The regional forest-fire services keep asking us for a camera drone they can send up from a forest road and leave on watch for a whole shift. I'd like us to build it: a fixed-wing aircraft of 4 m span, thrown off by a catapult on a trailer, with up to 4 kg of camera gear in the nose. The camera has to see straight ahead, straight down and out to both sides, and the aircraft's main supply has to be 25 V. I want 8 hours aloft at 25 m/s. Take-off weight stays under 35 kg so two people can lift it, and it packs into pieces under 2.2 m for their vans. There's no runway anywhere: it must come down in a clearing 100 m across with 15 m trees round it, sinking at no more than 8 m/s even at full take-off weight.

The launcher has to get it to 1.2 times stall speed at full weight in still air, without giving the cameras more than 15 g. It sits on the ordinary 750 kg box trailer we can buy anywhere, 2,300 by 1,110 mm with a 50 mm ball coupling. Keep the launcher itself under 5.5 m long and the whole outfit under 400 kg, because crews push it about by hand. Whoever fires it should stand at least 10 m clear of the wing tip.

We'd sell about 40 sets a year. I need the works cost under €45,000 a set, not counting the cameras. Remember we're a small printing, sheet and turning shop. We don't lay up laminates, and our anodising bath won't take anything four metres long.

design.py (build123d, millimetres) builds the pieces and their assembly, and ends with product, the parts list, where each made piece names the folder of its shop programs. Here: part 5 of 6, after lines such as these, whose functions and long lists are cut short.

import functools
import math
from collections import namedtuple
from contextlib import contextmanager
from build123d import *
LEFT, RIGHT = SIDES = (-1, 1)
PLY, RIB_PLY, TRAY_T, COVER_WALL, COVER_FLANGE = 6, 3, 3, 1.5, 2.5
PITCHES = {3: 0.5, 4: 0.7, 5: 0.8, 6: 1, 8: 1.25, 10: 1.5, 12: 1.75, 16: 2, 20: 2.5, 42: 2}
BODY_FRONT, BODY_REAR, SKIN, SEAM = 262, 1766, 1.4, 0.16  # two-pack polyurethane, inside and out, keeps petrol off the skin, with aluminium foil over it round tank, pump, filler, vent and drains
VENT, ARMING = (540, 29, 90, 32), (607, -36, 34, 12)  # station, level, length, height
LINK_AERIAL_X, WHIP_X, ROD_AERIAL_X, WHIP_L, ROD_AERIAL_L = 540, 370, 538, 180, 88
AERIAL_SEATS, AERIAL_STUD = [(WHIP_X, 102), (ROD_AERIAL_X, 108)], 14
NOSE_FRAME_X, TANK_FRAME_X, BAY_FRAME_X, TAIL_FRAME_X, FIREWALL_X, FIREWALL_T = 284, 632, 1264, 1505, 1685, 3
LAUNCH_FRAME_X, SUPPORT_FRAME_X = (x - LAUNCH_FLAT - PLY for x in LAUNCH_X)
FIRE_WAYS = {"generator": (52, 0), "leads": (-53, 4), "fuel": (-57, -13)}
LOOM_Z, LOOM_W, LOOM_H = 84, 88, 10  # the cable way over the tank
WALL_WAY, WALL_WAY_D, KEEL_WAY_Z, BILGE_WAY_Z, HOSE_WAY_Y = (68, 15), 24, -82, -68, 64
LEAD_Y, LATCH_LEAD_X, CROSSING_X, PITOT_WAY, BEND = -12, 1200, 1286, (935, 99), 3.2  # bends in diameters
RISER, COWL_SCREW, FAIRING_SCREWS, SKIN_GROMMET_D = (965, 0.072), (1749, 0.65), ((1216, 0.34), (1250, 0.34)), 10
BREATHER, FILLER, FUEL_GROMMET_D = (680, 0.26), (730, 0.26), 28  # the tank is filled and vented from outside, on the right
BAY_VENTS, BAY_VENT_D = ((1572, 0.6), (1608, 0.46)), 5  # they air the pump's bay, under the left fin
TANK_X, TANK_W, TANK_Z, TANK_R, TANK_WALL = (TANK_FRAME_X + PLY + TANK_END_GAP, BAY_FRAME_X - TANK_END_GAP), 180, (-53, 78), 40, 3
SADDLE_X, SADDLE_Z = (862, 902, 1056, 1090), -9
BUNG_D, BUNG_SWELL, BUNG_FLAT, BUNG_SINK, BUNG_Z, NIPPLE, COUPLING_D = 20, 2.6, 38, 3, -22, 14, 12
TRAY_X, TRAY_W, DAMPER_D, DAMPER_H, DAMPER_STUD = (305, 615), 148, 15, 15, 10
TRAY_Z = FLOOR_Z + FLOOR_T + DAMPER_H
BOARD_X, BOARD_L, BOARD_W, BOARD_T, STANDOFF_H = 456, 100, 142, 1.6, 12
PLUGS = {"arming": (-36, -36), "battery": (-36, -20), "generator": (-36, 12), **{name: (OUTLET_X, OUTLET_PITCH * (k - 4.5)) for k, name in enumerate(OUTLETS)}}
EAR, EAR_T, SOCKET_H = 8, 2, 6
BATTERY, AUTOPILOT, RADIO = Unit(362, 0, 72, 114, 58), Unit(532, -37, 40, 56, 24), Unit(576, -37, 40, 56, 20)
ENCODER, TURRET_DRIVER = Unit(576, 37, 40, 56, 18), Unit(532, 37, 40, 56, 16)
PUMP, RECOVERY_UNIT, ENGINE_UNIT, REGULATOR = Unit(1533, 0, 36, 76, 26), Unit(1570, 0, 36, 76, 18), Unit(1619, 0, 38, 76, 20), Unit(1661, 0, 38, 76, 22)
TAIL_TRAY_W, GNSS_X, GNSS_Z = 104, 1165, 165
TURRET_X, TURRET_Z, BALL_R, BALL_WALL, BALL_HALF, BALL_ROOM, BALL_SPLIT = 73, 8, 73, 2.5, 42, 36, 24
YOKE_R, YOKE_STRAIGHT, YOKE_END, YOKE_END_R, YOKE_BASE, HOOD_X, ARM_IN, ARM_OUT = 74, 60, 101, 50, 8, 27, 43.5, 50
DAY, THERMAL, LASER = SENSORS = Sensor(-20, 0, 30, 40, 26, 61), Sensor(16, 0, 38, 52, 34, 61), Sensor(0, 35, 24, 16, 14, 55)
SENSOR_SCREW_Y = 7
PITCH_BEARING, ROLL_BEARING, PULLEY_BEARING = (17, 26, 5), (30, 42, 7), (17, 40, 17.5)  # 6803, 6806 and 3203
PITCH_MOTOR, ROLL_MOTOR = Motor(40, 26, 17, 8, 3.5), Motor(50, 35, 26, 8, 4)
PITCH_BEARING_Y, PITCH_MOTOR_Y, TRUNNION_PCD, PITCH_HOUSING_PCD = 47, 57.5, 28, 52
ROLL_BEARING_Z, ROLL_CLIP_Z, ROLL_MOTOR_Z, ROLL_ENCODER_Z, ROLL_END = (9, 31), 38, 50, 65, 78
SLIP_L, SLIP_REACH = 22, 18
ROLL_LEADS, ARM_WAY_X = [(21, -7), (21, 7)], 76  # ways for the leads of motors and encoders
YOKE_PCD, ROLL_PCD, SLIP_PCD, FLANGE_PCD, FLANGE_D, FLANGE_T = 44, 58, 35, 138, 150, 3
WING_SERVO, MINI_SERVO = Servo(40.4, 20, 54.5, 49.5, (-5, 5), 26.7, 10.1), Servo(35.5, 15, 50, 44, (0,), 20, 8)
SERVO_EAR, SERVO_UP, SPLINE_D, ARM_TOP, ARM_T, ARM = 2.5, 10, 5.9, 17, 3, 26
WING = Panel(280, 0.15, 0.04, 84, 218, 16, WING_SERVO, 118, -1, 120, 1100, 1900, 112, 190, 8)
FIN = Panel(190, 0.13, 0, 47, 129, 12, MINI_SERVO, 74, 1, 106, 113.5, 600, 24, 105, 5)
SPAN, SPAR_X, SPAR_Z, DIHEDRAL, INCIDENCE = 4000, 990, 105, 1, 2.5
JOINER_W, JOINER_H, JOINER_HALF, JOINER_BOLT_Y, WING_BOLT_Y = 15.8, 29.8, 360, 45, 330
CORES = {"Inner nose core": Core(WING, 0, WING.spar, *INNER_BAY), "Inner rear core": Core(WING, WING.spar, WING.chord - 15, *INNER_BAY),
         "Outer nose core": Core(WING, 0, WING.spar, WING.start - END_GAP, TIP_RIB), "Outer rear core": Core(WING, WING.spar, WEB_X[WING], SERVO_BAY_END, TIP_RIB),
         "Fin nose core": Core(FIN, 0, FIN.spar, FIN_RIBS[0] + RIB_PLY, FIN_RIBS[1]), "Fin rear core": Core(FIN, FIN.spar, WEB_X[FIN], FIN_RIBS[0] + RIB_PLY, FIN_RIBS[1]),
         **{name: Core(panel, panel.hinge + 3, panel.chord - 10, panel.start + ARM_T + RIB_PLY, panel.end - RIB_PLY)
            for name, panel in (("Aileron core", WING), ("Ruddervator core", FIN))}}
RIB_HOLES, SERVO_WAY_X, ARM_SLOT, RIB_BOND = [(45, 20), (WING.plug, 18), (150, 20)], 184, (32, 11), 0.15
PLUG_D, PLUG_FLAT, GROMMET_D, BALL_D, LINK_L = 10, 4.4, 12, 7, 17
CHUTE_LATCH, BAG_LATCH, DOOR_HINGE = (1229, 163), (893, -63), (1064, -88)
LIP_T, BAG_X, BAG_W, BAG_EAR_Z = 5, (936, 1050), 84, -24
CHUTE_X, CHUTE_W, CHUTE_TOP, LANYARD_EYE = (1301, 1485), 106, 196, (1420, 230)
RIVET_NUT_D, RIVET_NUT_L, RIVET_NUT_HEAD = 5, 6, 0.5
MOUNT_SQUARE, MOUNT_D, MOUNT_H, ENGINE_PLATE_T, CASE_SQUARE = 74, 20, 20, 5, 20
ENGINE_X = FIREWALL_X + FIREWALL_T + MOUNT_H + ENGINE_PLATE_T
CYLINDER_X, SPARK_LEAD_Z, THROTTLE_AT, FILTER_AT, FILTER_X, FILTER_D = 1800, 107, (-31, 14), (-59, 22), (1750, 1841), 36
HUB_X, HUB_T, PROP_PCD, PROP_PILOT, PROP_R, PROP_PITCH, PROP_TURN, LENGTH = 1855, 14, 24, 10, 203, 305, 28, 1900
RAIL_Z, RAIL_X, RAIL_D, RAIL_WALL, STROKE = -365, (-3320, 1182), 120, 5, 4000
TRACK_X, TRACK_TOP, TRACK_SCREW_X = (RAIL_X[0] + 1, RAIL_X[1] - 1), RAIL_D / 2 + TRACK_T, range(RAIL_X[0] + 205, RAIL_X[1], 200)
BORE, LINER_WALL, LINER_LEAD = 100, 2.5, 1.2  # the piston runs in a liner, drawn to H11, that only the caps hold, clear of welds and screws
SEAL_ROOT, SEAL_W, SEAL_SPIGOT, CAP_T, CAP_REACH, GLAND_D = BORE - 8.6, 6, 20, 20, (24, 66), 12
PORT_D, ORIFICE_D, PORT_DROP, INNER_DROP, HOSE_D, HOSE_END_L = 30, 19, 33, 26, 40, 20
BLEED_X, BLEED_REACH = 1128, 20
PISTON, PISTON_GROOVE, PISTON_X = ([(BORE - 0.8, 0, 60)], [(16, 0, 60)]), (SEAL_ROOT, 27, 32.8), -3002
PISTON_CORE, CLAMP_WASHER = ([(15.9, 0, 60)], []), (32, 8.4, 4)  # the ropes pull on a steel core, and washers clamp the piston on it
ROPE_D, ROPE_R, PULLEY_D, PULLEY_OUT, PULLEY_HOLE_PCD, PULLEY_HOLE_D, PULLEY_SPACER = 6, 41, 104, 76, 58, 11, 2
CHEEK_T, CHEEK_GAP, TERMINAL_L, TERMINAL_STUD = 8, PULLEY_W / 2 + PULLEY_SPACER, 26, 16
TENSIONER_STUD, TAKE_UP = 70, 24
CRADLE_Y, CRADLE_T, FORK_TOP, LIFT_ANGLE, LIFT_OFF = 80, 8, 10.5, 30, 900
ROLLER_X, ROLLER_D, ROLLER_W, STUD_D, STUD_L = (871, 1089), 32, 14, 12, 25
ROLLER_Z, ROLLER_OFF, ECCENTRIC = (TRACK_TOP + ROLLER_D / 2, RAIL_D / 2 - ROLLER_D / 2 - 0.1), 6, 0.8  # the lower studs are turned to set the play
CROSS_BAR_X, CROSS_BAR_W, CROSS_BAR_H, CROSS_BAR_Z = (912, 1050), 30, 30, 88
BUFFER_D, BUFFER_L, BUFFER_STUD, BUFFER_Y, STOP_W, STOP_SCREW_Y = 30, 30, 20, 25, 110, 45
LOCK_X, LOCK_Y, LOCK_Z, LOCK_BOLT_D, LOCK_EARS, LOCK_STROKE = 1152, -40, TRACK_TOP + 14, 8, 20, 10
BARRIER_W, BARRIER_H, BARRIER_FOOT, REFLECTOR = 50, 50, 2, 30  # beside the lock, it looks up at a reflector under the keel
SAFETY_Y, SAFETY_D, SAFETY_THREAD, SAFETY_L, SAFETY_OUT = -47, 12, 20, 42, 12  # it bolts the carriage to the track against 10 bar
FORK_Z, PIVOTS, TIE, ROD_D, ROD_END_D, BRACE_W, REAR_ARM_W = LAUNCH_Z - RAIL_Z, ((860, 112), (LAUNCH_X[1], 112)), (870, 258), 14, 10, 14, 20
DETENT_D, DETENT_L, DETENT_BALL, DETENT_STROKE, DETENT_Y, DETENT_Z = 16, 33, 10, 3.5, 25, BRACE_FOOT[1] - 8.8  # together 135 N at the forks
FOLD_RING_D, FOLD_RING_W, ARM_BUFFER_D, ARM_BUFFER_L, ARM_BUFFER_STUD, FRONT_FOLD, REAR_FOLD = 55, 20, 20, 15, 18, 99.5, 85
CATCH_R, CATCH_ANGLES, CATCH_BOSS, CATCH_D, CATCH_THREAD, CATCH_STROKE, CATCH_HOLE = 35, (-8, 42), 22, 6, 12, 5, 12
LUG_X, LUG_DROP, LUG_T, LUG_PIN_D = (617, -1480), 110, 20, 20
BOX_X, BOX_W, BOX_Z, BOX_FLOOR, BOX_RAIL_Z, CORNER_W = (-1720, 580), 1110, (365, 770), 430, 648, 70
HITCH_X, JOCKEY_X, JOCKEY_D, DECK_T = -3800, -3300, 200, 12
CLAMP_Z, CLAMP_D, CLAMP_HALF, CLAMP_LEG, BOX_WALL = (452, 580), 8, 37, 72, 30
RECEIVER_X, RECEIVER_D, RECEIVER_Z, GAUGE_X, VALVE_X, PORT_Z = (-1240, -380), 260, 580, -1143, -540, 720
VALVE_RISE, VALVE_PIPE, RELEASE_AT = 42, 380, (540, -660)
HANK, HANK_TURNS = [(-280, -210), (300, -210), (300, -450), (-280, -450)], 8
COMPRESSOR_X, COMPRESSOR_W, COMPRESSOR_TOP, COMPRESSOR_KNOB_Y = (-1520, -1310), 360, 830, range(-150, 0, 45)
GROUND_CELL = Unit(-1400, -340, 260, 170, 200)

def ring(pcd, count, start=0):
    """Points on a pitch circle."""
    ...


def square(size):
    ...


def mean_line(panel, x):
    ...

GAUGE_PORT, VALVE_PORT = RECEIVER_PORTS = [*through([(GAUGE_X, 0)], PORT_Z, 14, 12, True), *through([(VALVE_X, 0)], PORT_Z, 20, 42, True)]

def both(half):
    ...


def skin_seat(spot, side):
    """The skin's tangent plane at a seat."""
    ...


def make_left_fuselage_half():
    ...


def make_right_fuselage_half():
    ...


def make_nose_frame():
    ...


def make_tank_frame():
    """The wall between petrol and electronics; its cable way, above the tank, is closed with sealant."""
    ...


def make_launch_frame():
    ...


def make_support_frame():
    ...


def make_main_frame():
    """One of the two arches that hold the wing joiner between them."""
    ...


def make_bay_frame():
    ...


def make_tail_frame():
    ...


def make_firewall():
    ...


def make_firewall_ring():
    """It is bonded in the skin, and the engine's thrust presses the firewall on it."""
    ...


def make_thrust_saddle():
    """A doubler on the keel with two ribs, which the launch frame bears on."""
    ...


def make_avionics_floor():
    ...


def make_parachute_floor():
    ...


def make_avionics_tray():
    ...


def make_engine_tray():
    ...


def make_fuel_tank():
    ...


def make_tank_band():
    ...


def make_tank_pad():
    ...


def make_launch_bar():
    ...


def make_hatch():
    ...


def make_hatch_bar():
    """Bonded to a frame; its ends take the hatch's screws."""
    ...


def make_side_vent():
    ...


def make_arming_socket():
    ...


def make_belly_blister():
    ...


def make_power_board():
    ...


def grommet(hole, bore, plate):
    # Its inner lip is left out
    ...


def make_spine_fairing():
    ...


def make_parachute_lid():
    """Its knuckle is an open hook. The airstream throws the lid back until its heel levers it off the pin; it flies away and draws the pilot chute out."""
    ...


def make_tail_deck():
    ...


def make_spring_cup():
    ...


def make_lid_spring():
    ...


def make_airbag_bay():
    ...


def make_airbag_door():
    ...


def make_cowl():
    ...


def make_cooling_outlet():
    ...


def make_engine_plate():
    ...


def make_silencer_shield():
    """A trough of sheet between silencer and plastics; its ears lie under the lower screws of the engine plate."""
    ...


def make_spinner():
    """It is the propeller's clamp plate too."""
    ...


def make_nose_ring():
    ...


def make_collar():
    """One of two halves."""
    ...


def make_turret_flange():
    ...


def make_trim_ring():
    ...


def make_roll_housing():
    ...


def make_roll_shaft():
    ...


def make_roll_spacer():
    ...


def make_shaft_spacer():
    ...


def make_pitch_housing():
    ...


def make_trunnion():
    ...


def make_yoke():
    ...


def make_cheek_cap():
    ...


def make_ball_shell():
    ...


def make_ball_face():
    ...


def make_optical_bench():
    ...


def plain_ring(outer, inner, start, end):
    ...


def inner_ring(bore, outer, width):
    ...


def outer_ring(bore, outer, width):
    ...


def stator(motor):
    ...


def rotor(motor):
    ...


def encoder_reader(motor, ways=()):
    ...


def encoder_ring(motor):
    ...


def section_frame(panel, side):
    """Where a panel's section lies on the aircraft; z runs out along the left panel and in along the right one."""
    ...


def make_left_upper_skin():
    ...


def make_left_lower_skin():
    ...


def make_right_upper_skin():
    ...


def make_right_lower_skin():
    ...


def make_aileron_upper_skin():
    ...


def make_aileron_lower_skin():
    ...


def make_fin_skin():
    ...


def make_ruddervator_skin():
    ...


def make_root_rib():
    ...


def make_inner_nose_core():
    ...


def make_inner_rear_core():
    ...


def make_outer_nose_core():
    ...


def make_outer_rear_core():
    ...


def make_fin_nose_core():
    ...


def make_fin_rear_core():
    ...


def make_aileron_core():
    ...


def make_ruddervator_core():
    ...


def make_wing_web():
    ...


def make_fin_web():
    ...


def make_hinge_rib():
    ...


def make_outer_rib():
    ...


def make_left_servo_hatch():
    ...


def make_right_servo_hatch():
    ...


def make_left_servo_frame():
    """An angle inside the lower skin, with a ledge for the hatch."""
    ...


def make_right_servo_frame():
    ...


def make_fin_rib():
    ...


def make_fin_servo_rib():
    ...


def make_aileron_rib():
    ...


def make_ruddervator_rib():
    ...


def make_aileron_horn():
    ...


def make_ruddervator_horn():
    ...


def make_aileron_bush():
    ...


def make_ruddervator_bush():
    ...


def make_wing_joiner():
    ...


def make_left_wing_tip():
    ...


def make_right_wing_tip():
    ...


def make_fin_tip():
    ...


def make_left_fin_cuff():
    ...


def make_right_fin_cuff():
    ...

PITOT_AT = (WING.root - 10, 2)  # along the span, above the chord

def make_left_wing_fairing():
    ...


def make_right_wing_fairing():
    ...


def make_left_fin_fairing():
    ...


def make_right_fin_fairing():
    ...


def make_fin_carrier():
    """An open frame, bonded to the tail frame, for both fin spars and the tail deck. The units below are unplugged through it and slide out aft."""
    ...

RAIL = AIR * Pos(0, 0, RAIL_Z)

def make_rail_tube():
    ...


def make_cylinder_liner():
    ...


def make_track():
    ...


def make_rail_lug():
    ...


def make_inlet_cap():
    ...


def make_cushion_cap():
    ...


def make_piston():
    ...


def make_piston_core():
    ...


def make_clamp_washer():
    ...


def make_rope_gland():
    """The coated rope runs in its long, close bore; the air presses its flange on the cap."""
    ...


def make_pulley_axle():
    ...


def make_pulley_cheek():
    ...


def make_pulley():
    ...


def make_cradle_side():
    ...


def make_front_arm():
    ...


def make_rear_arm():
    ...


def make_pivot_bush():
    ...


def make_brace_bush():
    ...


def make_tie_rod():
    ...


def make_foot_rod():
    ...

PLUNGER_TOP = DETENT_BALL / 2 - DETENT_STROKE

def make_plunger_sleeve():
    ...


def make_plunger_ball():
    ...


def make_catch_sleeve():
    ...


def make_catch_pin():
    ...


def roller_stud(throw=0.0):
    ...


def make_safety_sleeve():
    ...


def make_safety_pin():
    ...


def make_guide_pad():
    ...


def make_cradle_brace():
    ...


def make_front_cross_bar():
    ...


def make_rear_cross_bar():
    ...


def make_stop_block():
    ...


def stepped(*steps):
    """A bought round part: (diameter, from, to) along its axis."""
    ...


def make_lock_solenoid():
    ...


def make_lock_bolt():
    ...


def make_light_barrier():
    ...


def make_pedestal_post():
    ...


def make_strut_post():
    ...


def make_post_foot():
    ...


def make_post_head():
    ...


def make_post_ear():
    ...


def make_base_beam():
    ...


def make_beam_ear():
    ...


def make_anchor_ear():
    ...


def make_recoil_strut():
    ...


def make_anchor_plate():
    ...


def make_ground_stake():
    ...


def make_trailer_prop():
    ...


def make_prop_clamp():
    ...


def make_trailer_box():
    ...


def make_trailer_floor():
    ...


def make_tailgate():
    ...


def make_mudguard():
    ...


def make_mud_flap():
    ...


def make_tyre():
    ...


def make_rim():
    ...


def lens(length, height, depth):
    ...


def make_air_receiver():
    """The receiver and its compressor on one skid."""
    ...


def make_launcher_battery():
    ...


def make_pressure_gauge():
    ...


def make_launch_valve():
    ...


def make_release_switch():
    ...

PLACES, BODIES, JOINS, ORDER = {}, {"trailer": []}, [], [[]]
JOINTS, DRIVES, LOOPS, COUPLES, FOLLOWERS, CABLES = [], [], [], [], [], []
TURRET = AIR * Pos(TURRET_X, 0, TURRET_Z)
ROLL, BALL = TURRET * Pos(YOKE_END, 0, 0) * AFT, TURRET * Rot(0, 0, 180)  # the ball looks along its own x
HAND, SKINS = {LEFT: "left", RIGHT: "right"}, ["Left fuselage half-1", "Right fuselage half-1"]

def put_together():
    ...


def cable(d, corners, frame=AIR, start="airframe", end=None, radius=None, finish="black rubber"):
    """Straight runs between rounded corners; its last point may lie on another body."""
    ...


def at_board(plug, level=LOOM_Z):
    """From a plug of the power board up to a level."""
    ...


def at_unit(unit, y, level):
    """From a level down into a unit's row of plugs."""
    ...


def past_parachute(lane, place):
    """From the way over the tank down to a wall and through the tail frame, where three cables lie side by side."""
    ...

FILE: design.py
def wire_nose():
    pack = (BATTERY.x + 5, PLUGS["battery"][1], TRAY_Z + TRAY_T + BATTERY.height + SOCKET_H / 2)
    cable(4, [*at_board("battery", pack[2]), pack], finish=RED)
    cable(4, [*at_board("arming", 18), (BOARD_X + PLUGS["arming"][0], -80, 18), (560, -80, -30), (ARMING[0], -68, ARMING[1]), (ARMING[0], -86, ARMING[1])], finish=RED)
    for plug, unit, y, level in (("radio", RADIO, -48, 44), ("autopilot", AUTOPILOT, -42, 32), ("turret", TURRET_DRIVER, 30, 26), ("video", ENCODER, 56, 32)):
        cable(3.5, at_board(plug, level) + at_unit(unit, y, level))
    cable(3, at_unit(ENCODER, 16, 26)[::-1] + at_unit(RADIO, -16, 26))
    (whip, whip_z), (stub, stub_z) = AERIAL_SEATS
    cable(2.5, [(whip, 0, whip_z - AERIAL_STUD), (whip, 0, 64), (440, -36, 64), *at_unit(RADIO, -36, 64)])
    cable(2.5, [(stub, 0, stub_z - AERIAL_STUD), (stub, 0, 60), *at_unit(RADIO, -26, 60)])
    cable(2.5, [(LINK_AERIAL_X, LEAD_Y, -130), (LINK_AERIAL_X, LEAD_Y, -64), (RADIO.x, -85, -42), (RADIO.x, -85, 26), *at_unit(RADIO, -58, 26)])
    cable(3, [(GNSS_X, LEAD_Y, GNSS_Z - 14), (GNSS_X, LEAD_Y, LOOM_Z), (AUTOPILOT.x, LEAD_Y, LOOM_Z), *at_unit(AUTOPILOT, -16, 60)])
    probe = (section_frame(WING, RIGHT) * Pos(10, PITOT_AT[1], -PITOT_AT[0])).position
    x, z = PITOT_WAY
    cable(3, [probe, (x, probe.Y, z + 1), (x, 58, z), (x, 38, LOOM_Z), (590, 38, LOOM_Z), (566, 38, 48), *at_unit(AUTOPILOT, -28, 36)], finish=CLEAR_HOSE)


def wire_turret():
    ring_x = TURRET_X + YOKE_END + ROLL_END + FLANGE_T + SLIP_L
    for d, unit, lane, y in ((4.5, TURRET_DRIVER, 37, 3), (3, ENCODER, 24, -4)):
        cable(d, [(ring_x, y, TURRET_Z), (300, y, TURRET_Z), (305, lane, 58), *at_unit(unit, lane, 58)])
    ends = (ROLL_MOTOR_Z + ROLL_MOTOR.stack + ROLL_MOTOR.winding, ROLL_ENCODER_Z + 4)
    for d, (y, z), depth, lane in zip((2.5, 2), ROLL_LEADS, ends, (49, 43)):
        cable(d, [(TURRET_X + YOKE_END + depth, y, TURRET_Z + z), (310, y, TURRET_Z + z), (314, lane, 56), *at_unit(TURRET_DRIVER, lane, 56)])

    def into_cheek(side, z):
        return [(YOKE_END + ROLL_END + FLANGE_T - SLIP_REACH, side * 3, z), (84, side * 3, z), (ARM_WAY_X - 2, side * 38, z), (ARM_WAY_X - 2, side * 58, z)]

    for side in SIDES:  # on the axis, so that they only twist
        cable(2.5, [*into_cheek(side, 0), (58, side * 70.7, 0), (0, side * 70.7, 0), (0, side * 28, 0)], TURRET, "turret roll", "turret pitch")
    cable(2.5, [*into_cheek(RIGHT, -4), (60, 67.3, -4), (18, 67.3, -4)], TURRET, "turret roll")
    cable(2, [*into_cheek(LEFT, -4), (59, -69, -4), (15, -69, -4), (15, -PITCH_MOTOR_Y - 4, -4)], TURRET, "turret roll")
    cable(2, [(-25, DAY.y - 6, DAY.height / 2), (-25, DAY.y - 6, LASER.z), (-25, -LASER.width / 2, LASER.z)], BALL, "turret pitch")


def wire_surfaces(side):
    def spot(panel, x, span, up=0.0):
        return (section_frame(panel, side) * Pos(x, mean_line(panel, x) + up, -side * span)).position

    plug, root = HAND[side] + " wing", spot(WING, WING.plug, WING.root - 8)
    cable(3.5, [*at_board(plug), (root.X, PLUGS[plug][1], LOOM_Z), spot(WING, WING.plug, 58), root])
    way = [(WING.plug, WING.root + 10), (WING.plug, 940), (SERVO_WAY_X, 1060), (SERVO_WAY_X, 1136), (WING.servo_x + WING_SERVO.length - WING_SERVO.axis, 1136)]
    cable(3.5, [spot(WING, *corner) for corner in way])
    plug = HAND[side] + " fin"
    way = [(FIN.plug, 72, -26), (FIN.plug, 76), (FIN.plug, FIN.root - 8)]
    cable(3.5, at_board(plug) + past_parachute(PLUGS[plug][1], 1)[:-1] + [spot(FIN, *corner) for corner in way])
    way = [(FIN.plug, FIN.root + 10), (FIN.plug, 154), (38, 172, 8.4), (56, 174, 8.4), (82, 174), (82, FIN.start + ARM_TOP + MINI_SERVO.down)]
    cable(3, [spot(FIN, *corner) for corner in way])

def wire_recovery():
    cable(3.5, at_board("recovery") + past_parachute(PLUGS["recovery"][1], -1) + at_unit(RECOVERY_UNIT, -21, -8))
    cable(2.5, at_unit(RECOVERY_UNIT, -8, -8)[::-1] + at_unit(ENGINE_UNIT, -8, -8))  # the engine relay's two cores
    x, z = CHUTE_LATCH[0] - MINI_SERVO.width / 2, CHUTE_LATCH[1] + 14
    cable(2.5, [(x, -4, z), (LATCH_LEAD_X, LEAD_Y, z), (LATCH_LEAD_X, LEAD_Y, LOOM_Z), *past_parachute(LEAD_Y, 0), *at_unit(RECOVERY_UNIT, -30, -8)])
    x, z, bay = BAG_LATCH[0], BAG_LATCH[1] + 13, SUPPORT_FRAME_X - 9
    ends = {LEFT: [(bay, -49, -66), (1040, -49, z), (x, -49, z), (x, -MINI_SERVO.axis, z)], RIGHT: [(bay, 30, -72), (BAG_X[1], 30, -66)]}
    for side, last in ends.items():
        row = [(RECOVERY_UNIT.x, side * y, z) for y, z in ((RECOVERY_UNIT.width / 2 - 4, -22), (56, -22), (56, -58))]
        keel = [(x, side * 2, z) for x, z in ((1535, BILGE_WAY_Z), (1170, BILGE_WAY_Z), (1125, KEEL_WAY_Z), (bay, KEEL_WAY_Z))]
        cable(2.5, row + keel + last)
    # The riser of 9 kN is taped along the spine and tears free, so that the aircraft hangs level on its airbag.
    # Its spliced eye round the wing joiner is drawn open
    (x, y, z), behind = skin_seat(RISER, RIGHT).origin, SPAR_X + 24
    eye = [(SPAR_X + JOINER_W / 2 + PLY, y, SPAR_Z + 6), (behind + 2, y, SPAR_Z + 6), (behind + 2, y, LOOM_Z), (x, y, LOOM_Z), (x, y, z + 9)]
    spine = [(1010, 34, 137.5), (1090, 44, 131), (1175, 55.5, 148), (1225, 56.6, 159), (1266, 56.4, 160), (CHUTE_X[0], 24, 160)]
    cable(3, eye + spine, finish="#98a5ad fabric")
    x, z = LANYARD_EYE  # the lid's lanyard; its free length lies folded in the top of the pack
    folds = [(CHUTE_X[0] + 20, -10, CHUTE_TOP + 1), (CHUTE_X[1] - 20, -10, CHUTE_TOP + 2), (CHUTE_X[1] - 20, 10, CHUTE_TOP + 2), (x, 10, CHUTE_TOP + 2)]
    cable(2, [*folds, (x, 10, z), (x, -2, z)], end="parachute lid", finish="#d9622b fabric")


def wire_engine():
    (y, z), x = THROTTLE_AT, CYLINDER_X
    cable(4, at_board("generator") + past_parachute(PLUGS["generator"][1], 0) + [(1632, 62, 4), *at_unit(REGULATOR, 16, 2)], finish=RED)
    cable(3.5, at_board("engine") + past_parachute(PLUGS["engine"][1], -1) + at_unit(ENGINE_UNIT, 30, -4))
    cable(3.5, [(x + 17, 23, 0), (x + 17, *FIRE_WAYS["generator"]), (FIREWALL_X - 8, *FIRE_WAYS["generator"]), *at_unit(REGULATOR, 30, -2)], finish=RED)
    cable(4, [(x - 7.5, 0, SPARK_LEAD_Z), (1652, 0, SPARK_LEAD_Z), (1638, 12, 8), *at_unit(ENGINE_UNIT, 20, -6)])
    u, v = FIRE_WAYS["leads"]
    cable(3, [(x - 11, y - 5, v + 1.5), (1748, y - 5, v + 1.5), (1728, u, v + 1.5), (1672, u, v + 1.5), *at_unit(ENGINE_UNIT, -20, -5)])
    cable(2.5, [(ENGINE_X - 14, y - MINI_SERVO.width / 2, v - 1.5), (ENGINE_X - 14, u, v - 1.5), (1672, u, v - 1.5), *at_unit(ENGINE_UNIT, -29, -8)])
    cable(2, [(PUMP.x + 5, 11, -14), (PUMP.x + 25, 11, -14), *at_unit(ENGINE_UNIT, 11, -9)])
    level, half = BUNG_Z, PUMP.width / 2
    cable(5, [(TANK_X[1] + NIPPLE, 0, level), (1295, 0, level), (1295, HOSE_WAY_Y, level), (PUMP.x, HOSE_WAY_Y, level), (PUMP.x, half, level)], finish=FUEL_HOSE)
    cable(5, [(PUMP.x, -half, level), (PUMP.x, -66, level), (1640, -66, level), (1668, *FIRE_WAYS["fuel"]), (1740, *FIRE_WAYS["fuel"]), (x, y - 2, -20), (x, y - 2, z - 10)], finish=FUEL_HOSE)
    # The suction hose has a self-closing mesh pickup in each lobe of the tank
    floor, over = TANK_Z[0] + TANK_WALL + 2.5, SADDLE_Z + TANK_WALL + 6
    cable(5, [(TANK_X[1] - 8, 0, level), (1235, 0, level), (1200, 0, floor + 0.5), (1110, 0, floor + 0.5), (1062, 0, over), (896, 0, over),
              (846, 0, floor + 0.5), (700, 0, floor)], finish=FUEL_HOSE)


def rig_launcher():
    for end, bar, cap, face in zip(SIDES, CROSS_BAR_X, RAIL_X, PISTON[0][0][1:]):
        turn_x = cap + end * (PULLEY_OUT + ROPE_R)
        corners = [(bar + end * (CROSS_BAR_W / 2 + TAKE_UP + TERMINAL_L), 0, 2 * ROPE_R), (turn_x, 0, 2 * ROPE_R), (turn_x, 0, 0),
                   (PISTON_X + face + end * (CLAMP_WASHER[2] + TERMINAL_L), 0, 0)]
        cable(ROPE_D, corners, RAIL, "trailer", "piston", ROPE_R, "black plastic")
        CABLES[-1]["through"][0][0] = "carriage"

    def on_rail(*corners):
        return [(RAIL * Pos(corner)).position for corner in corners]

    level, port = PORT_Z + VALVE_RISE, RAIL_X[0] - CAP_T - HOSE_END_L
    loop = on_rail((-1950, 0, -82), (port + 330, 0, -82), (port + 110, 0, -300), (port - 140, 0, -300), (port - 140, 0, -PORT_DROP), (port, 0, -PORT_DROP))
    # Air hose of 30 bore for 16 bar; its barbs and clamps are left out
    cable(HOSE_D, [(VALVE_X - VALVE_PIPE, 0, level), (-990, 0, level), (-1230, 240, level), (-1620, 240, level), *loop], Location(), "trailer")
    under = on_rail((LOCK_X + 14, LOCK_Y - 12, LOCK_Z), (LOCK_X + 30, LOCK_Y - 12, LOCK_Z), (LOCK_X + 30, -84, LOCK_Z),
                    (LOCK_X + 20, -64, -24), (LOCK_X - 20, -28, -58), (LUG_X[0] + 75, -28, -58))
    cable(4, [*under, (530, -50, 800), (480, -90, BOX_FLOOR + 4), (-340, -90, BOX_FLOOR + 4), (-340, 0, level), (VALVE_X + 48, 0, level)], Location(), "trailer")
    cable(3, [(LOCK_X, -LOCK_Y - BARRIER_W / 2, TRACK_TOP + 2), (LOCK_X, LOCK_Y + 26, TRACK_TOP + 2)], RAIL, "trailer")  # under the rope
    x, y, length, width, height = GROUND_CELL
    top = BOX_FLOOR + height - 30
    cable(9, [(x, y + width / 2, top), (x, -COMPRESSOR_W / 2, top)], Location(), "trailer", finish=RED)
    cable(5, [(x + length / 2, y, top), (x + length, y, BOX_FLOOR + 4), (VALVE_X + 30, y, BOX_FLOOR + 4), (VALVE_X + 30, -140, level), (VALVE_X + 30, -30, level)],
          Location(), "trailer", finish=RED)
    x, y = RELEASE_AT
    hank = [(*HANK[k % 4], BOX_FLOOR + 4 + 1.6 * k) for k in range(4 * HANK_TURNS)]
    cable(6, [(VALVE_X, -30, level), (VALVE_X, -170, level), (-470, -210, 560), (-380, *hank[0][1:]), *hank[1:], (-610, -440, 777), (-610, -500, 777), (-600, -565, 777), (-362, -565, 664), (-170, -570, 365),
              (20, -612, 185), (180, -626, 85), (400, y, 6), (x, y, 6)], Location(), "trailer")


def lay_cables():
    wire_nose()
    wire_turret()
    for side in SIDES:
        wire_surfaces(side)
    wire_recovery()
    wire_engine()
    rig_launcher()


# ---------------------------------------------------------------- list of pieces

GREY, WING_GREY, YELLOW, BLACK, ALUMINIUM = "#98a5ad paint", "#c3c8cd paint", "#e9ec4a paint", "#2b2e32 paint", "aluminium 6061-T6"
RED, CLEAR_HOSE, FUEL_HOSE = "red rubber", "white rubber", "#d8b830 rubber"


def made(names, material, finish):
    return {name: {"folder": name.lower().replace(" ", "_"), "material": material, "finish": finish} for name in names}


def part(material, finish, grams, **words):
    return {"material": material, "finish": finish, "grams": grams, **words}


def bought(unit, parts):
    return {name: {"bought": unit, **words} for name, words in parts.items()}


def thread(d, start, end, male=False, pitch=None):
    return {"male": male, "d": d, "pitch": pitch or PITCHES[d], "from": start, "to": end}


def tapped(holes):
    return [thread(hole.d, hole.at, tuple(Vector(hole.at) + Vector(hole.along) * hole.thread)) for hole in holes]


def mount_threads(d, height, reach):
    """At both ends: studs if they reach outward, else tapped holes."""
    return [thread(d, (0, 0, 0), (0, 0, -reach), reach > 0), thread(d, (0, 0, height), (0, 0, height + reach), reach > 0)]


SENSOR_THREADS = [thread(3, (x, 0, 0), (x, 0, 6)) for x in both(SENSOR_SCREW_Y)]
ARM_THREAD, AERIAL_THREAD = [thread(3, (ARM, 0, ARM_TOP - ARM_T), (ARM, 0, ARM_TOP))], [thread(6, (0, 0, 0), (0, 0, -AERIAL_STUD), True)]
STUD_THREAD = [thread(STUD_D, (0, 0, 6), (0, 0, STUD_L), True, 1.5)]
FASTENERS = {"Screw": "ISO4762", "Button screw": "ISO7380", "Sunk screw": "ISO10642", "Bolt": "ISO4017", "Washer": "ISO7089",
             "Nut": "ISO4032", "Lock nut": "ISO10511"}  # screws in tapped metal take thread locker
STANDARD = {
    "Tapping screw": "TAPPING 2.9x8", "Long tapping screw": "TAPPING 2.9x9.5", "Insert M3": "INSERT M3x4", "Insert M4": "INSERT M4x6", "Lid pin": "ISO2338 3x28",
    "Pivot pin": "ISO2338 4x16", "Fin dowel": "ISO2338 5x20", "Wing dowel": "ISO2338 8x20", "Aileron pushrod": "ROD M3x85",
    "Ruddervator pushrod": "ROD M3x40", "O-ring": "ORING 90x5", "Pitch bearing outer ring": "BEARING 6803", "Pitch bearing inner ring": "BEARING 6803",
}
PIECES = {
    **made(["Left fuselage half", "Right fuselage half"], "PC", GREY),
    **made(["Left upper skin", "Right upper skin", "Aileron upper skin"], "PC", WING_GREY),
    **made(["Left lower skin", "Right lower skin", "Aileron lower skin", "Fin skin", "Ruddervator skin"], "PC", GREY),
    **made(["Hatch", "Belly blister", "Airbag door", "Airbag bay", "Cowl", "Left fin fairing", "Right fin fairing", "Left fin cuff", "Right fin cuff", "Fin tip"], "PA12", GREY),
    **made(["Left wing fairing", "Right wing fairing", "Yoke", "Cheek cap", "Ball shell", "Ball face"], "PA12", WING_GREY),
    **made(["Spine fairing", "Parachute lid", "Tail deck"], "PA12", YELLOW),
    **made(["Collar", "Side vent", "Arming socket", "Cooling outlet", "Left wing tip", "Right wing tip"], "PA12", "#33363c plastic"),
    **made(["Hatch bar", "Thrust saddle", "Firewall ring", "Fin carrier", "Spring cup", "Left servo frame", "Right servo frame"], "PA12", "white plastic"),
    **made(["Left servo hatch", "Right servo hatch"], "PA12", GREY),
    **made(["Nose frame", "Tank frame", "Launch frame", "Support frame", "Main frame", "Bay frame", "Tail frame", "Avionics floor", "Parachute floor"], "plywood", "plywood"),
    **made(["Root rib", "Hinge rib", "Outer rib", "Aileron rib", "Fin rib", "Ruddervator rib", "Wing web", "Fin web"], "plywood", "plywood"),
    **made(CORES, "foam", "white foam"),  # rigid polystyrene foam of 30 kg/m3
    **made(["Tank band", "Tank pad"], "foam", "black foam"),  # closed-cell nitrile sponge
    **made(["Firewall", "Silencer shield", "Engine plate", "Avionics tray", "Engine tray", "Fin servo rib", "Aileron horn", "Ruddervator horn"], ALUMINIUM, "aluminium"),
    **made(["Nose ring", "Turret flange", "Roll housing", "Roll shaft", "Roll spacer", "Shaft spacer", "Pitch housing", "Trunnion", "Optical bench"], ALUMINIUM, "aluminium"),
    **made(["Wing joiner", "Launch bar"], "aluminium 7075-T6", "aluminium"),
    **made(["Spinner", "Pulley", "Front arm", "Rear arm", "Cradle brace", "Front cross bar", "Rear cross bar", "Stop block"], ALUMINIUM, BLACK),
    **made(["Rail tube", "Rail lug", "Inlet cap", "Cushion cap", "Pulley cheek", "Base beam", "Beam ear"], ALUMINIUM, BLACK),
    **made(["Cradle side"], ALUMINIUM, "black anodised aluminium"),
    **made(["Track"], "aluminium 7075-T6", BLACK),
    **made(["Cylinder liner"], ALUMINIUM, "aluminium"),
    **made(["Pulley axle", "Piston core"], "steel C45", "zinc steel"),
    **made(["Pedestal post", "Strut post", "Post foot", "Post head", "Post ear", "Recoil strut", "Anchor plate", "Anchor ear"], "mild steel S235", BLACK),
    **made(["Tie rod", "Foot rod"], "aluminium 7075-T6", "aluminium"),
    **made(["Pivot bush"], "brass C360", "brass"),
    **made(["Trailer prop", "Trim ring", "Clamp washer"], "mild steel S235", "zinc steel"),
    **made(["Piston", "Rope gland", "Guide pad", "Aileron bush", "Ruddervator bush"], "acetal (POM)", "white plastic"),
    **made(["Brace bush"], "acetal (POM)", "black plastic"),
    **made(["Fuel tank"], "HDPE", "white plastic"),
    **made(["Lid spring"], "stainless steel 304", "stainless steel"),
    **made(["Power board"], "FR4", "green plastic"),
    **bought("box trailer 2300 x 1110, 750 kg, with wheels and lamps", {
        "Trailer box": part("steel", BLACK, 79000),
        "Trailer floor": part("plywood", BLACK, 19000),
        "Tailgate": part("steel", "#77746c paint", 7000),
        "Mudguard": part("steel", "#3b4046 paint", 2500),
        "Mud flap": part("rubber", "black rubber", 180),
        "Rim": part("steel", "#b4b7ba paint", 6500),
        "Tyre": part("rubber", "black rubber", 6000),
        "Jockey wheel": part("rubber", "black rubber", 1200),
        "Reflector": part("acrylic", "#e8731c plastic", 20),
        "Marker lamp": part("acrylic", "#e8731c plastic", 70),
        "Tail lamp": part("acrylic", "#8e2a22 plastic", 220),
    }),
    **bought("air set: 40 l receiver for 11 bar with safety valve, vent cock, pressure switch and 24 V 400 W compressor", {"Air receiver": part("steel", BLACK, 34000, threads=tapped(RECEIVER_PORTS))}),
    **bought("sealed lead battery 24 V 26 Ah in a box with main switch and fuses", {"Launcher battery": part("PP", "black plastic", 18000)}),
    **bought("square U-bolt clamp M8, 66 x 102", {
        "Prop clamp": part("steel", "blackened steel", 110, threads=[thread(CLAMP_D, (x, 30 - CLAMP_LEG, 0), (x, -CLAMP_LEG, 0), True) for x in both(CLAMP_HALF)]),
    }),
    **bought("cable grommet 12 x 7", {"Rib grommet": part("rubber", "black rubber", 0.5)}),
    **bought("cable grommet 10 x 7", {"Skin grommet": part("rubber NBR", "black rubber", 0.3)}),
    **bought("grommet 28 x 12", {"Fuel grommet": part("rubber NBR", "black rubber", 3.5)}),
    **bought("FKM cable grommet 12 x 6.5", {"Firewall grommet": part("rubber FKM", "black rubber", 0.5)}),
    **bought("cable grommet 5 x 3", {"Flange grommet": part("rubber", "black rubber", 0.1)}),
    **bought("grommet 5 x 3 for thin sheet", {"Vent grommet": part("rubber NBR", "black rubber", 0.1)}),
    **bought("pressure gauge 50, 16 bar, M12", {"Pressure gauge": part("steel", "white paint", 90, threads=[thread(GAUGE_PORT.d, (0, 0, 0), (0, 0, -10), True)])}),
    **bought("3/2 air valve DN32, opening in 0.25 s, with outlet pipe, 24 V 8 W, M42 x 2",
             {"Launch valve": part("aluminium", "aluminium", 1100, threads=[thread(VALVE_PORT.d, (0, 0, 0), (0, 0, -16), True)])}),
    **bought("hand switch with key, shrouded launch button and stop button, 24 V 5 A", {"Release switch": part("ABS", "black plastic", 70)}),
    **bought("forged ground stake 25 x 600", {"Ground stake": part("steel", "zinc steel", 2300)}),
    **bought("sprung indexing plunger 6, M12, stroke 5, 15 to 25 N, hardened pin", {
        "Catch sleeve": part("steel", "black paint", 20, threads=[thread(CATCH_THREAD, (0, 0, 0), (0, 0, -CRADLE_T), True)]),
        "Catch pin": part("hardened steel", "black plastic", 10),
    }),
    **bought("hardened indexing bolt 12, M20, stroke 12, with rest position", {
        "Safety sleeve": part("steel", "blackened steel", 55, threads=[thread(SAFETY_THREAD, (0, 0, 0), (0, 0, -CROSS_BAR_H), True)]),
        "Safety pin": part("hardened steel", "black plastic", 60),
    }),
    **bought("sprung ball detent M16 x 33, ball 10, stroke 3.5, 50 to 110 N", {
        "Plunger sleeve": part("steel", "blackened steel", 30, threads=[thread(DETENT_D, (0, 0, PLUNGER_TOP), (0, 0, PLUNGER_TOP - DETENT_L), True)]),
        "Plunger ball": part("bearing steel", "steel", 4),
    }),
    **bought("rubber buffer ring 55 x 14 x 20, NBR 90 Shore A", {"Fold buffer": part("rubber NBR", "black rubber", 55)}),
    **bought("rubber buffer 20 x 15 with one stud M6",
             {"Arm buffer": part("rubber", "black rubber", 12, threads=[thread(6, (0, 0, 0), (0, 0, -ARM_BUFFER_STUD), True)])}),
    **bought("weld-on hose nipple DN30", {"Hose nipple": part(ALUMINIUM, BLACK, 45)}),
    **bought("piston seal 100 for running over ports, PTFE face on rubber", {"Piston seal": part("rubber NBR", "black rubber", 10)}),
    **bought("double-row ball bearing 3203-2RS, 17 x 40 x 17.5, 8.8 kN static",
             {"Pulley bearing outer ring": part("bearing steel", "steel", 66), "Pulley bearing inner ring": part("bearing steel", "steel", 30)}),
    # At 22.4 m/s the rollers turn at 13400 rpm; 2.7 kN on one presses the track with 475 MPa, half of what would mark it.
    **bought("double-row ball bearing track roller 32 x 14, 16000 rpm, 5 kN static, concentric stud M12 x 1.5 for plates from 6",
             {"Roller stud": part("steel", "steel", 56, threads=STUD_THREAD), "Roller": part("steel", "blackened steel", 58)}),
    **bought("double-row ball bearing track roller 32 x 14, 16000 rpm, 5 kN static, eccentric stud M12 x 1.5 for plates from 6",
             {"Eccentric stud": part("steel", "steel", 56, threads=STUD_THREAD), "Eccentric roller": part("steel", "blackened steel", 58)}),
    **bought("swageless stud terminal M8 x 70 for 5 mm wire rope, coated to 6",
             {"Rope tensioner": part("stainless steel", "stainless steel", 42, threads=[thread(8, (0, 0, 0), (0, 0, -TENSIONER_STUD), True)])}),
    **bought("swageless stud terminal M8 for 5 mm wire rope, coated to 6",
             {"Rope terminal": part("stainless steel", "stainless steel", 22, threads=[thread(8, (0, 0, 0), (0, 0, -TERMINAL_STUD), True)])}),
    **bought("rubber buffer 30 x 30 with one stud M8", {"Buffer": part("rubber", "black rubber", 38, threads=[thread(8, (0, 0, 0), (0, 0, -BUFFER_STUD), True)])}),
    **bought("needle valve M10 for the air cushion", {"Cushion valve": part("brass", "black paint", 90, threads=[thread(10, (0, 0, 0), (0, 0, -BLEED_REACH), True)])}),
    **bought("pull solenoid with bevelled non-turning latch bolt, return spring and bolt-free contact, 24 V 20 W, stroke 10", {
        "Lock solenoid": part("steel", BLACK, 230),
        "Lock bolt": part("stainless steel", "stainless steel", 26),
    }),
    **bought("polarised reflex light barrier 50 x 50 x 18, range 0.1 to 2 m, relay 3 A with drop-out delay, 24 V 2 W",
             {"Light barrier": part("ABS", "black plastic", 90)}),
    **bought("self-adhesive reflector 30 x 30 for light barriers", {"Keel reflector": part("acrylic", "white plastic", 1)}),
    **bought("thin section bearing 30 x 42 x 7, radial, 2.9 kN", {
        "Roll bearing outer ring": part("bearing steel", "steel", 16),
        "Roll bearing inner ring": part("bearing steel", "steel", 10),
    }),
    **bought("frameless torque motor 50 x 8, bore 26, 0.25 N m, 24 V", {
        "Roll stator": part("silicon steel and copper", "copper", 84),
        "Roll rotor": part("steel with magnets", "nickel", 24),
    }),
    **bought("frameless torque motor 40 x 8, bore 17, 0.1 N m, 24 V", {
        "Pitch stator": part("silicon steel and copper", "copper", 56),
        "Pitch rotor": part("steel with magnets", "nickel", 16),
    }),
    **bought("absolute ring encoder 50, bore 26, 18 bit, 5 V", {"Roll encoder reader": part("FR4", "green plastic", 8), "Roll encoder ring": part("steel", "blackened steel", 10)}),
    **bought("absolute ring encoder 40, bore 17, 18 bit, 5 V",
             {"Pitch encoder reader": part("FR4", "green plastic", 6), "Pitch encoder ring": part("steel", "blackened steel", 7)}),
    **bought("capsule slip ring 22, 24 ways of 2 A", {"Slip ring": part("aluminium", "black plastic", 24), "Slip ring rotor": part("aluminium", "aluminium", 10)}),
    **bought("day camera block with zoom and gyro, 12 V 4 W", {"Day camera": part("aluminium", BLACK, 190, threads=SENSOR_THREADS)}),
    **bought("cooled infrared camera core, 12 V 10 W", {"Thermal camera": part("aluminium", BLACK, 400, threads=SENSOR_THREADS)}),
    **bought("laser pointer module, 12 V 2 W", {"Laser": part("aluminium", BLACK, 60, threads=SENSOR_THREADS)}),
    **bought("coated glass window 26 x 2", {"Day window": part("glass", "clear", 2.7)}),
    **bought("germanium window 34 x 2", {"Thermal window": part("germanium glass", "#2c3440 plastic", 9.6)}),
    **bought("coated glass window 14 x 2", {"Laser window": part("glass", "clear", 0.8)}),
    **bought("two-stroke petrol motor 28 cm3, 2 kW, with injection, throttle, filter, silencer and 150 W generator", {
        "Engine": part("aluminium", "aluminium", 880, threads=[thread(4, (ENGINE_X, y, z), (ENGINE_X + 10, y, z)) for y, z in square(CASE_SQUARE)]),
        "Crankshaft": part("steel", "blackened steel", 137, threads=[thread(4, (HUB_X, y, z), (HUB_X - 9, y, z)) for y, z in ring(PROP_PCD, 4)]),
        "Generator stator": part("silicon steel and copper", "copper", 140),
        "Generator rotor": part("steel with magnets", "blackened steel", 170),
        "Throttle spindle": part("brass", "brass", 17),
        "Silencer": part("aluminium", "blackened steel", 190),
        "Air filter": part("aluminium and cotton gauze", "#6e2f38 paint", 55),
    }),
    **bought("wooden pusher propeller 16 x 12", {"Propeller": part("beech", "walnut", 45)}),
    **bought("CAN bus servo 40 x 20, sealed, metal gears 250:1, 6.8 V, 3.2 N m", {
        "Wing servo": part("aluminium", "black plastic", 64),
        "Wing servo arm": part("aluminium", "aluminium", 4, threads=ARM_THREAD),
    }),
    **bought("CAN bus servo 35 x 15, sealed, metal gears 250:1, 6.8 V, 1.8 N m", {
        "Mini servo": part("aluminium", "black plastic", 40),
        "Mini servo arm": part("aluminium", "aluminium", 4, threads=ARM_THREAD),
    }),
    **bought("digital servo 35 x 15, sealed, metal gears, 6.8 V, 0.6 N m", {
        "Throttle servo": part("aluminium", "black plastic", 36),
        "Throttle servo output": part("steel", "steel", 2.5),
    }),
    **bought("ball link M3", {"Link socket": part("PA6", "black plastic", 0.4, threads=[thread(3, (LINK_L, 0, 0), (6, 0, 0))]), "Link ball": part("brass", "brass", 1.2)}),
    **bought("latching arming plug, 2 pins, 30 A", {"Arming plug": part("PA6", "black plastic", 6)}),
    **bought("blind-mate plug with flat, 4 pins, 5 A", {"Root plug": part("PBT", "black plastic", 2)}),
    **bought("blind-mate socket with flat, 4 pins, 5 A, insert floating 1 mm each way", {"Root socket": part("PBT", "black plastic", 1.5)}),
    **bought("lithium-ion battery 6S3P, 21.6 V 10 Ah, in a hard case with protection and thermistor", {"Battery": part("ABS", "#27508f plastic", 950)}),
    **bought("autopilot with inertial unit and air data sensors, 5 V 4 W", {"Autopilot": part("aluminium", BLACK, 85)}),
    **bought("data radio, 24 V 12 W", {"Data radio": part("aluminium", BLACK, 90)}),
    **bought("video encoder, 12 V 5 W", {"Video encoder": part("aluminium", BLACK, 65)}),
    **bought("two-axis brushless servo driver, 24 V, 10 A peak", {"Turret driver": part("aluminium", BLACK, 55)}),
    **bought("ignition-protected fuel pump with filter, regulator and sealed plugs, 12 V 6 W, 3 bar", {"Fuel pump": part("aluminium", BLACK, 120)}),
    **bought("ignition-protected flight termination unit for 24 V and CAN servos, with its own protected cell, engine relay and sealed plugs", {"Recovery unit": part("aluminium", BLACK, 65)}),
    **bought("ignition-protected engine controller with ignition and sealed plugs, 12 V 12 W", {"Engine controller": part("aluminium", BLACK, 105)}),
    **bought("ignition-protected generator rectifier and regulator with sealed plugs, 25 V 6 A", {"Generator regulator": part("aluminium", BLACK, 110)}),
    **bought("satellite receiver with antenna and compass, 5 V", {"GNSS receiver": part("ABS", "black plastic", 32)}),
    **bought("whip antenna 180 with loading coil, stud M6",
             {"Whip aerial": part("glass fibre", "black plastic", 20, threads=AERIAL_THREAD), "Whip coil": part("ABS", "white plastic", 6)}),
    **bought("rod antenna 88, stud M6", {"Rod aerial": part("glass fibre", "black plastic", 12, threads=AERIAL_THREAD)}),
    **bought("data link stub antenna", {"Link aerial": part("ABS", "black plastic", 12)}),
    **bought("pitot-static tube 6 x 140", {"Pitot tube": part("aluminium", "aluminium", 9)}),
    **bought("packed parachute 14 m2 with bag and pilot chute", {"Parachute": part("fabric", "#d9622b fabric", 1500)}),
    **bought("packed airbag with 12 V blower and clamp strip", {"Airbag": part("coated nylon", "#d8d4c8 fabric", 620)}),
    **bought("blind rivet nut M3, small head", {"Rivet nut": part("stainless steel", "stainless steel", 0.7, threads=[thread(3, (0, 0, RIVET_NUT_HEAD), (0, 0, -RIVET_NUT_L))])}),
    **bought("expanding tank bung 20 with hose nipple", {"Tank bung": part("rubber NBR", "black rubber", 8)}),
    **bought("expanding tank bung 20 with self-sealing filling coupling", {"Filler bung": part("rubber NBR", "black rubber", 14)}),
    **bought("expanding tank bung 20 with roll-over vent valve", {"Vent bung": part("rubber NBR", "black rubber", 12)}),
    **bought("rubber buffer mount 15 x 15 M4, two studs 10 mm", {"Tray damper": part("rubber", "black rubber", 8, threads=mount_threads(4, DAMPER_H, DAMPER_STUD))}),
    **bought("silicone buffer mount 20 x 20 M6, two tapped holes", {"Engine mount": part("silicone", "black rubber", 17, threads=mount_threads(6, MOUNT_H, -6))}),
    **bought("carbon fibre rectangular tube 34 x 20 x 2, cut and drilled to order", {"Wing spar": part("carbon fibre", "black plastic", 550)}),
    **bought("carbon fibre strip 16 x 2, cut to length", {name: part("carbon fibre", "black plastic", 70) for name in ("Left longeron", "Right longeron")}),
    **bought("glass fibre strip 24 x 0.8, cut to length",
             {name: part("glass fibre", "white plastic", grams) for name, grams in (("Spine strap", 22), ("Front keel strap", 16), ("Rear keel strap", 20))}),
    **bought("carbon fibre tube 12 x 1.5, cut and drilled to order", {"Fin spar": part("carbon fibre", "black plastic", 44)}),
    **bought("carbon fibre tube 16 x 1, 800 long", {"Aileron tube": part("carbon fibre", GREY, 58)}),
    **bought("carbon fibre tube 12 x 1, cut to length", {"Ruddervator tube": part("carbon fibre", GREY, 26)}),
    **bought("spacer ring 17 x 24 x 2", {"Pulley spacer": part("stainless steel", "stainless steel", 3.5)}),
    **bought("hexagon standoff M3 x 12, male-female", {
        "Standoff": part("brass", "brass", 2.6, threads=[thread(3, (0, 0, 0), (0, 0, -6), True), thread(3, (0, 0, STANDOFF_H), (0, 0, STANDOFF_H - 7))]),
    }),
    **bought("external circlip without lugs, SW 30, 2.3 x 1.5", {"Shaft circlip": part("spring steel", "blackened steel", 2.6, flexible=True)}),
    **bought("internal circlip without lugs, SB 42, 2.3 x 1.5", {"Bore circlip": part("spring steel", "blackened steel", 3.4, flexible=True)}),
}

if __name__ == "__main__":
    put_together()
    lay_cables()

    def placed(name, piece):
        return [at * piece for at in PLACES[name]]

    assembly = Compound(children=[
        *placed("Left fuselage half", make_left_fuselage_half()),  # Left fuselage half
        *placed("Right fuselage half", make_right_fuselage_half()),  # Right fuselage half
        *placed("Left upper skin", make_left_upper_skin()),  # Left upper skin
        *placed("Right upper skin", make_right_upper_skin()),  # Right upper skin
        *placed("Aileron upper skin", make_aileron_upper_skin()),  # Aileron upper skin
        *placed("Left lower skin", make_left_lower_skin()),  # Left lower skin
        *placed("Right lower skin", make_right_lower_skin()),  # Right lower skin
        *placed("Aileron lower skin", make_aileron_lower_skin()),  # Aileron lower skin
        *placed("Fin skin", make_fin_skin()),  # Fin skin
        *placed("Ruddervator skin", make_ruddervator_skin()),  # Ruddervator skin
        *placed("Hatch", make_hatch()),  # Hatch
        *placed("Belly blister", make_belly_blister()),  # Belly blister
        *placed("Airbag door", make_airbag_door()),  # Airbag door
        *placed("Airbag bay", make_airbag_bay()),  # Airbag bay
        *placed("Cowl", make_cowl()),  # Cowl
        *placed("Left fin fairing", make_left_fin_fairing()),  # Left fin fairing
        *placed("Right fin fairing", make_right_fin_fairing()),  # Right fin fairing
        *placed("Left fin cuff", make_left_fin_cuff()),  # Left fin cuff
        *placed("Right fin cuff", make_right_fin_cuff()),  # Right fin cuff
        *placed("Fin tip", make_fin_tip()),  # Fin tip
        *placed("Left wing fairing", make_left_wing_fairing()),  # Left wing fairing
        *placed("Right wing fairing", make_right_wing_fairing()),  # Right wing fairing
        *placed("Yoke", make_yoke()),  # Yoke
        *placed("Cheek cap", make_cheek_cap()),  # Cheek cap
        *placed("Ball shell", make_ball_shell()),  # Ball shell
        *placed("Ball face", make_ball_face()),  # Ball face
        *placed("Spine fairing", make_spine_fairing()),  # Spine fairing
        *placed("Parachute lid", make_parachute_lid()),  # Parachute lid
        *placed("Tail deck", make_tail_deck()),  # Tail deck
        *placed("Collar", make_collar()),  # Collar
        *placed("Side vent", make_side_vent()),  # Side vent
        *placed("Arming socket", make_arming_socket()),  # Arming socket
        *placed("Cooling outlet", make_cooling_outlet()),  # Cooling outlet
        *placed("Left wing tip", make_left_wing_tip()),  # Left wing tip
        *placed("Right wing tip", make_right_wing_tip()),  # Right wing tip
        *placed("Hatch bar", make_hatch_bar()),  # Hatch bar
        *placed("Fin carrier", make_fin_carrier()),  # Fin carrier
        *placed("Spring cup", make_spring_cup()),  # Spring cup
        *placed("Left servo frame", make_left_servo_frame()),  # Left servo frame
        *placed("Right servo frame", make_right_servo_frame()),  # Right servo frame
        *placed("Left servo hatch", make_left_servo_hatch()),  # Left servo hatch
        *placed("Right servo hatch", make_right_servo_hatch()),  # Right servo hatch
        *placed("Nose frame", make_nose_frame()),  # Nose frame
        *placed("Tank frame", make_tank_frame()),  # Tank frame
        *placed("Launch frame", make_launch_frame()),  # Launch frame
        *placed("Support frame", make_support_frame()),  # Support frame
        *placed("Main frame", make_main_frame()),  # Main frame
        *placed("Bay frame", make_bay_frame()),  # Bay frame
        *placed("Tail frame", make_tail_frame()),  # Tail frame
        *placed("Avionics floor", make_avionics_floor()),  # Avionics floor
        *placed("Parachute floor", make_parachute_floor()),  # Parachute floor
        *placed("Root rib", make_root_rib()),  # Root rib
        *placed("Hinge rib", make_hinge_rib()),  # Hinge rib
        *placed("Outer rib", make_outer_rib()),  # Outer rib
        *placed("Inner nose core", make_inner_nose_core()),  # Inner nose core
        *placed("Inner rear core", make_inner_rear_core()),  # Inner rear core
        *placed("Outer nose core", make_outer_nose_core()),  # Outer nose core
        *placed("Outer rear core", make_outer_rear_core()),  # Outer rear core
        *placed("Fin nose core", make_fin_nose_core()),  # Fin nose core
        *placed("Fin rear core", make_fin_rear_core()),  # Fin rear core
        *placed("Aileron core", make_aileron_core()),  # Aileron core
        *placed("Ruddervator core", make_ruddervator_core()),  # Ruddervator core
        *placed("Wing web", make_wing_web()),  # Wing web
        *placed("Fin web", make_fin_web()),  # Fin web
        *placed("Aileron rib", make_aileron_rib()),  # Aileron rib
        *placed("Fin rib", make_fin_rib()),  # Fin rib
        *placed("Ruddervator rib", make_ruddervator_rib()),  # Ruddervator rib
        *placed("Firewall", make_firewall()),  # Firewall
        *placed("Engine plate", make_engine_plate()),  # Engine plate
        *placed("Silencer shield", make_silencer_shield()),  # Silencer shield
        *placed("Avionics tray", make_avionics_tray()),  # Avionics tray
        *placed("Engine tray", make_engine_tray()),  # Engine tray
        *placed("Fin servo rib", make_fin_servo_rib()),  # Fin servo rib
        *placed("Aileron horn", make_aileron_horn()),  # Aileron horn

        *placed("Ruddervator horn", make_ruddervator_horn()),  # Ruddervator horn
        *placed("Nose ring", make_nose_ring()),  # Nose ring
        *placed("Turret flange", make_turret_flange()),  # Turret flange
        *placed("Roll housing", make_roll_housing()),  # Roll housing
        *placed("Roll shaft", make_roll_shaft()),  # Roll shaft
        *placed("Roll spacer", make_roll_spacer()),  # Roll spacer
        *placed("Shaft spacer", make_shaft_spacer()),  # Shaft spacer
        *placed("Trim ring", make_trim_ring()),  # Trim ring
        *placed("Pitch housing", make_pitch_housing()),  # Pitch housing
        *placed("Trunnion", make_trunnion()),  # Trunnion
        *placed("Optical bench", make_optical_bench()),  # Optical bench
        *placed("Wing joiner", make_wing_joiner()),  # Wing joiner
        *placed("Launch bar", make_launch_bar()),  # Launch bar
        *placed("Spinner", make_spinner()),  # Spinner
        *placed("Pulley", make_pulley()),  # Pulley
        *placed("Cradle side", make_cradle_side()),  # Cradle side
        *placed("Cradle brace", make_cradle_brace()),  # Cradle brace
        *placed("Front arm", make_front_arm()),  # Front arm
        *placed("Rear arm", make_rear_arm()),  # Rear arm
        *placed("Front cross bar", make_front_cross_bar()),  # Front cross bar
        *placed("Rear cross bar", make_rear_cross_bar()),  # Rear cross bar
        *placed("Tie rod", make_tie_rod()),  # Tie rod
        *placed("Foot rod", make_foot_rod()),  # Foot rod
        *placed("Pivot bush", make_pivot_bush()),  # Pivot bush
        *placed("Stop block", make_stop_block()),  # Stop block
        *placed("Rail tube", make_rail_tube()),  # Rail tube
        *placed("Track", make_track()),  # Track
        *placed("Cylinder liner", make_cylinder_liner()),  # Cylinder liner
        *placed("Rope gland", make_rope_gland()),  # Rope gland
        *placed("Piston core", make_piston_core()),  # Piston core
        *placed("Clamp washer", make_clamp_washer()),  # Clamp washer
        *placed("Pulley axle", make_pulley_axle()),  # Pulley axle
        *placed("Rail lug", make_rail_lug()),  # Rail lug
        *placed("Inlet cap", make_inlet_cap()),  # Inlet cap
        *placed("Cushion cap", make_cushion_cap()),  # Cushion cap
        *placed("Pulley cheek", make_pulley_cheek()),  # Pulley cheek
        *placed("Pedestal post", make_pedestal_post()),  # Pedestal post
        *placed("Strut post", make_strut_post()),  # Strut post
        *placed("Post foot", make_post_foot()),  # Post foot
        *placed("Post head", make_post_head()),  # Post head
        *placed("Post ear", make_post_ear()),  # Post ear
        *placed("Base beam", make_base_beam()),  # Base beam
        *placed("Beam ear", make_beam_ear()),  # Beam ear
        *placed("Recoil strut", make_recoil_strut()),  # Recoil strut
        *placed("Anchor plate", make_anchor_plate()),  # Anchor plate
        *placed("Anchor ear", make_anchor_ear()),  # Anchor ear
        *placed("Trailer prop", make_trailer_prop()),  # Trailer prop
        *placed("Piston", make_piston()),  # Piston
        *placed("Guide pad", make_guide_pad()),  # Guide pad
        *placed("Aileron bush", make_aileron_bush()),  # Aileron bush
        *placed("Ruddervator bush", make_ruddervator_bush()),  # Ruddervator bush
        *placed("Fuel tank", make_fuel_tank()),  # Fuel tank
        *placed("Tank band", make_tank_band()),  # Tank band
        *placed("Tank pad", make_tank_pad()),  # Tank pad
        *placed("Thrust saddle", make_thrust_saddle()),  # Thrust saddle
        *placed("Firewall ring", make_firewall_ring()),  # Firewall ring
        *placed("Lid spring", make_lid_spring()),  # Lid spring
        *placed("Power board", make_power_board()),  # Power board
        *placed("Trailer box", make_trailer_box()),  # Trailer box
        *placed("Trailer floor", make_trailer_floor()),  # Trailer floor
        *placed("Ground stake", make_ground_stake()),  # Ground stake
        *placed("Tailgate", make_tailgate()),  # Tailgate
        *placed("Mudguard", make_mudguard()),  # Mudguard
        *placed("Mud flap", make_mud_flap()),  # Mud flap
        *placed("Rim", make_rim()),  # Rim
        *placed("Tyre", make_tyre()),  # Tyre
        *placed("Jockey wheel", plain_ring(JOCKEY_D, 20, -25, 25)),  # Jockey wheel
        *placed("Reflector", lens(56, 42, 8)),  # Reflector
        *placed("Marker lamp", lens(90, 44, 24)),  # Marker lamp
        *placed("Tail lamp", lens(200, 80, 16)),  # Tail lamp
        *placed("Air receiver", make_air_receiver()),  # Air receiver
        *placed("Pressure gauge", make_pressure_gauge()),  # Pressure gauge
        *placed("Launch valve", make_launch_valve()),  # Launch valve
        *placed("Launcher battery", make_launcher_battery()),  # Launcher battery
        *placed("Prop clamp", make_prop_clamp()),  # Prop clamp
        *placed("Rib grommet", grommet(GROMMET_D, 7, TRAY_T)),  # Rib grommet
        *placed("Flange grommet", grommet(5, 3, FLANGE_T)),  # Flange grommet
        *placed("Skin grommet", grommet(SKIN_GROMMET_D, 7, 2)),  # Skin grommet
        *placed("Vent grommet", grommet(BAY_VENT_D, 3, SKIN)),  # Vent grommet
        *placed("Fuel grommet", grommet(FUEL_GROMMET_D, COUPLING_D, 4)),  # Fuel grommet
        *placed("Firewall grommet", grommet(GROMMET_D, 6.5, FIREWALL_T)),  # Firewall grommet
        *placed("Safety sleeve", make_safety_sleeve()),  # Safety sleeve
        *placed("Safety pin", make_safety_pin()),  # Safety pin
        *placed("Catch sleeve", make_catch_sleeve()),  # Catch sleeve
        *placed("Catch pin", make_catch_pin()),  # Catch pin
        *placed("Plunger sleeve", make_plunger_sleeve()),  # Plunger sleeve
        *placed("Plunger ball", make_plunger_ball()),  # Plunger ball
        *placed("Fold buffer", plain_ring(FOLD_RING_D, ROD_D - 0.6, 0, FOLD_RING_W)),  # Fold buffer
        *placed("Arm buffer", stepped((6, -ARM_BUFFER_STUD, 0), (ARM_BUFFER_D, 0, ARM_BUFFER_L))),  # Arm buffer
        *placed("Brace bush", make_brace_bush()),  # Brace bush
        *placed("Hose nipple", plain_ring(HOSE_D, PORT_D, 0, HOSE_END_L)),  # Hose nipple
        *placed("Piston seal", plain_ring(BORE + 0.8, SEAL_ROOT - 0.4, -2.2, 2.2)),  # Piston seal
        *placed("Release switch", make_release_switch()),  # Release switch
        *placed("Roller stud", roller_stud()),  # Roller stud
        *placed("Eccentric stud", roller_stud(ECCENTRIC)),  # Eccentric stud
        *placed("Roller", plain_ring(ROLLER_D, 14.06, -ROLLER_OFF - ROLLER_W, -ROLLER_OFF)),  # Roller
        *placed("Eccentric roller", plain_ring(ROLLER_D, 14.06, -ROLLER_OFF - ROLLER_W, -ROLLER_OFF)),  # Eccentric roller
        *placed("Rope terminal", stepped((8, -TERMINAL_STUD, 0), (11, 0, TERMINAL_L))),  # Rope terminal
        *placed("Rope tensioner", stepped((8, -TENSIONER_STUD, 0), (11, 0, TERMINAL_L))),  # Rope tensioner
        *placed("Buffer", stepped((8, -BUFFER_STUD, 0), (BUFFER_D, 0, BUFFER_L))),  # Buffer
        *placed("Cushion valve", stepped((10, -BLEED_REACH, 0), (20, 0, 22), (28, 22, 34))),  # Cushion valve
        *placed("Lock solenoid", make_lock_solenoid()),  # Lock solenoid
        *placed("Lock bolt", make_lock_bolt()),  # Lock bolt
        *placed("Light barrier", make_light_barrier()),  # Light barrier
        *placed("Roll bearing outer ring", outer_ring(*ROLL_BEARING)),  # Roll bearing outer ring
        *placed("Roll bearing inner ring", inner_ring(*ROLL_BEARING)),  # Roll bearing inner ring
        *placed("Roll stator", stator(ROLL_MOTOR)),  # Roll stator
        *placed("Roll rotor", rotor(ROLL_MOTOR)),  # Roll rotor
        *placed("Pitch stator", stator(PITCH_MOTOR)),  # Pitch stator
        *placed("Pitch rotor", rotor(PITCH_MOTOR)),  # Pitch rotor
        *placed("Roll encoder reader", encoder_reader(ROLL_MOTOR, ROLL_LEADS[:1])),  # Roll encoder reader
        *placed("Roll encoder ring", encoder_ring(ROLL_MOTOR)),  # Roll encoder ring
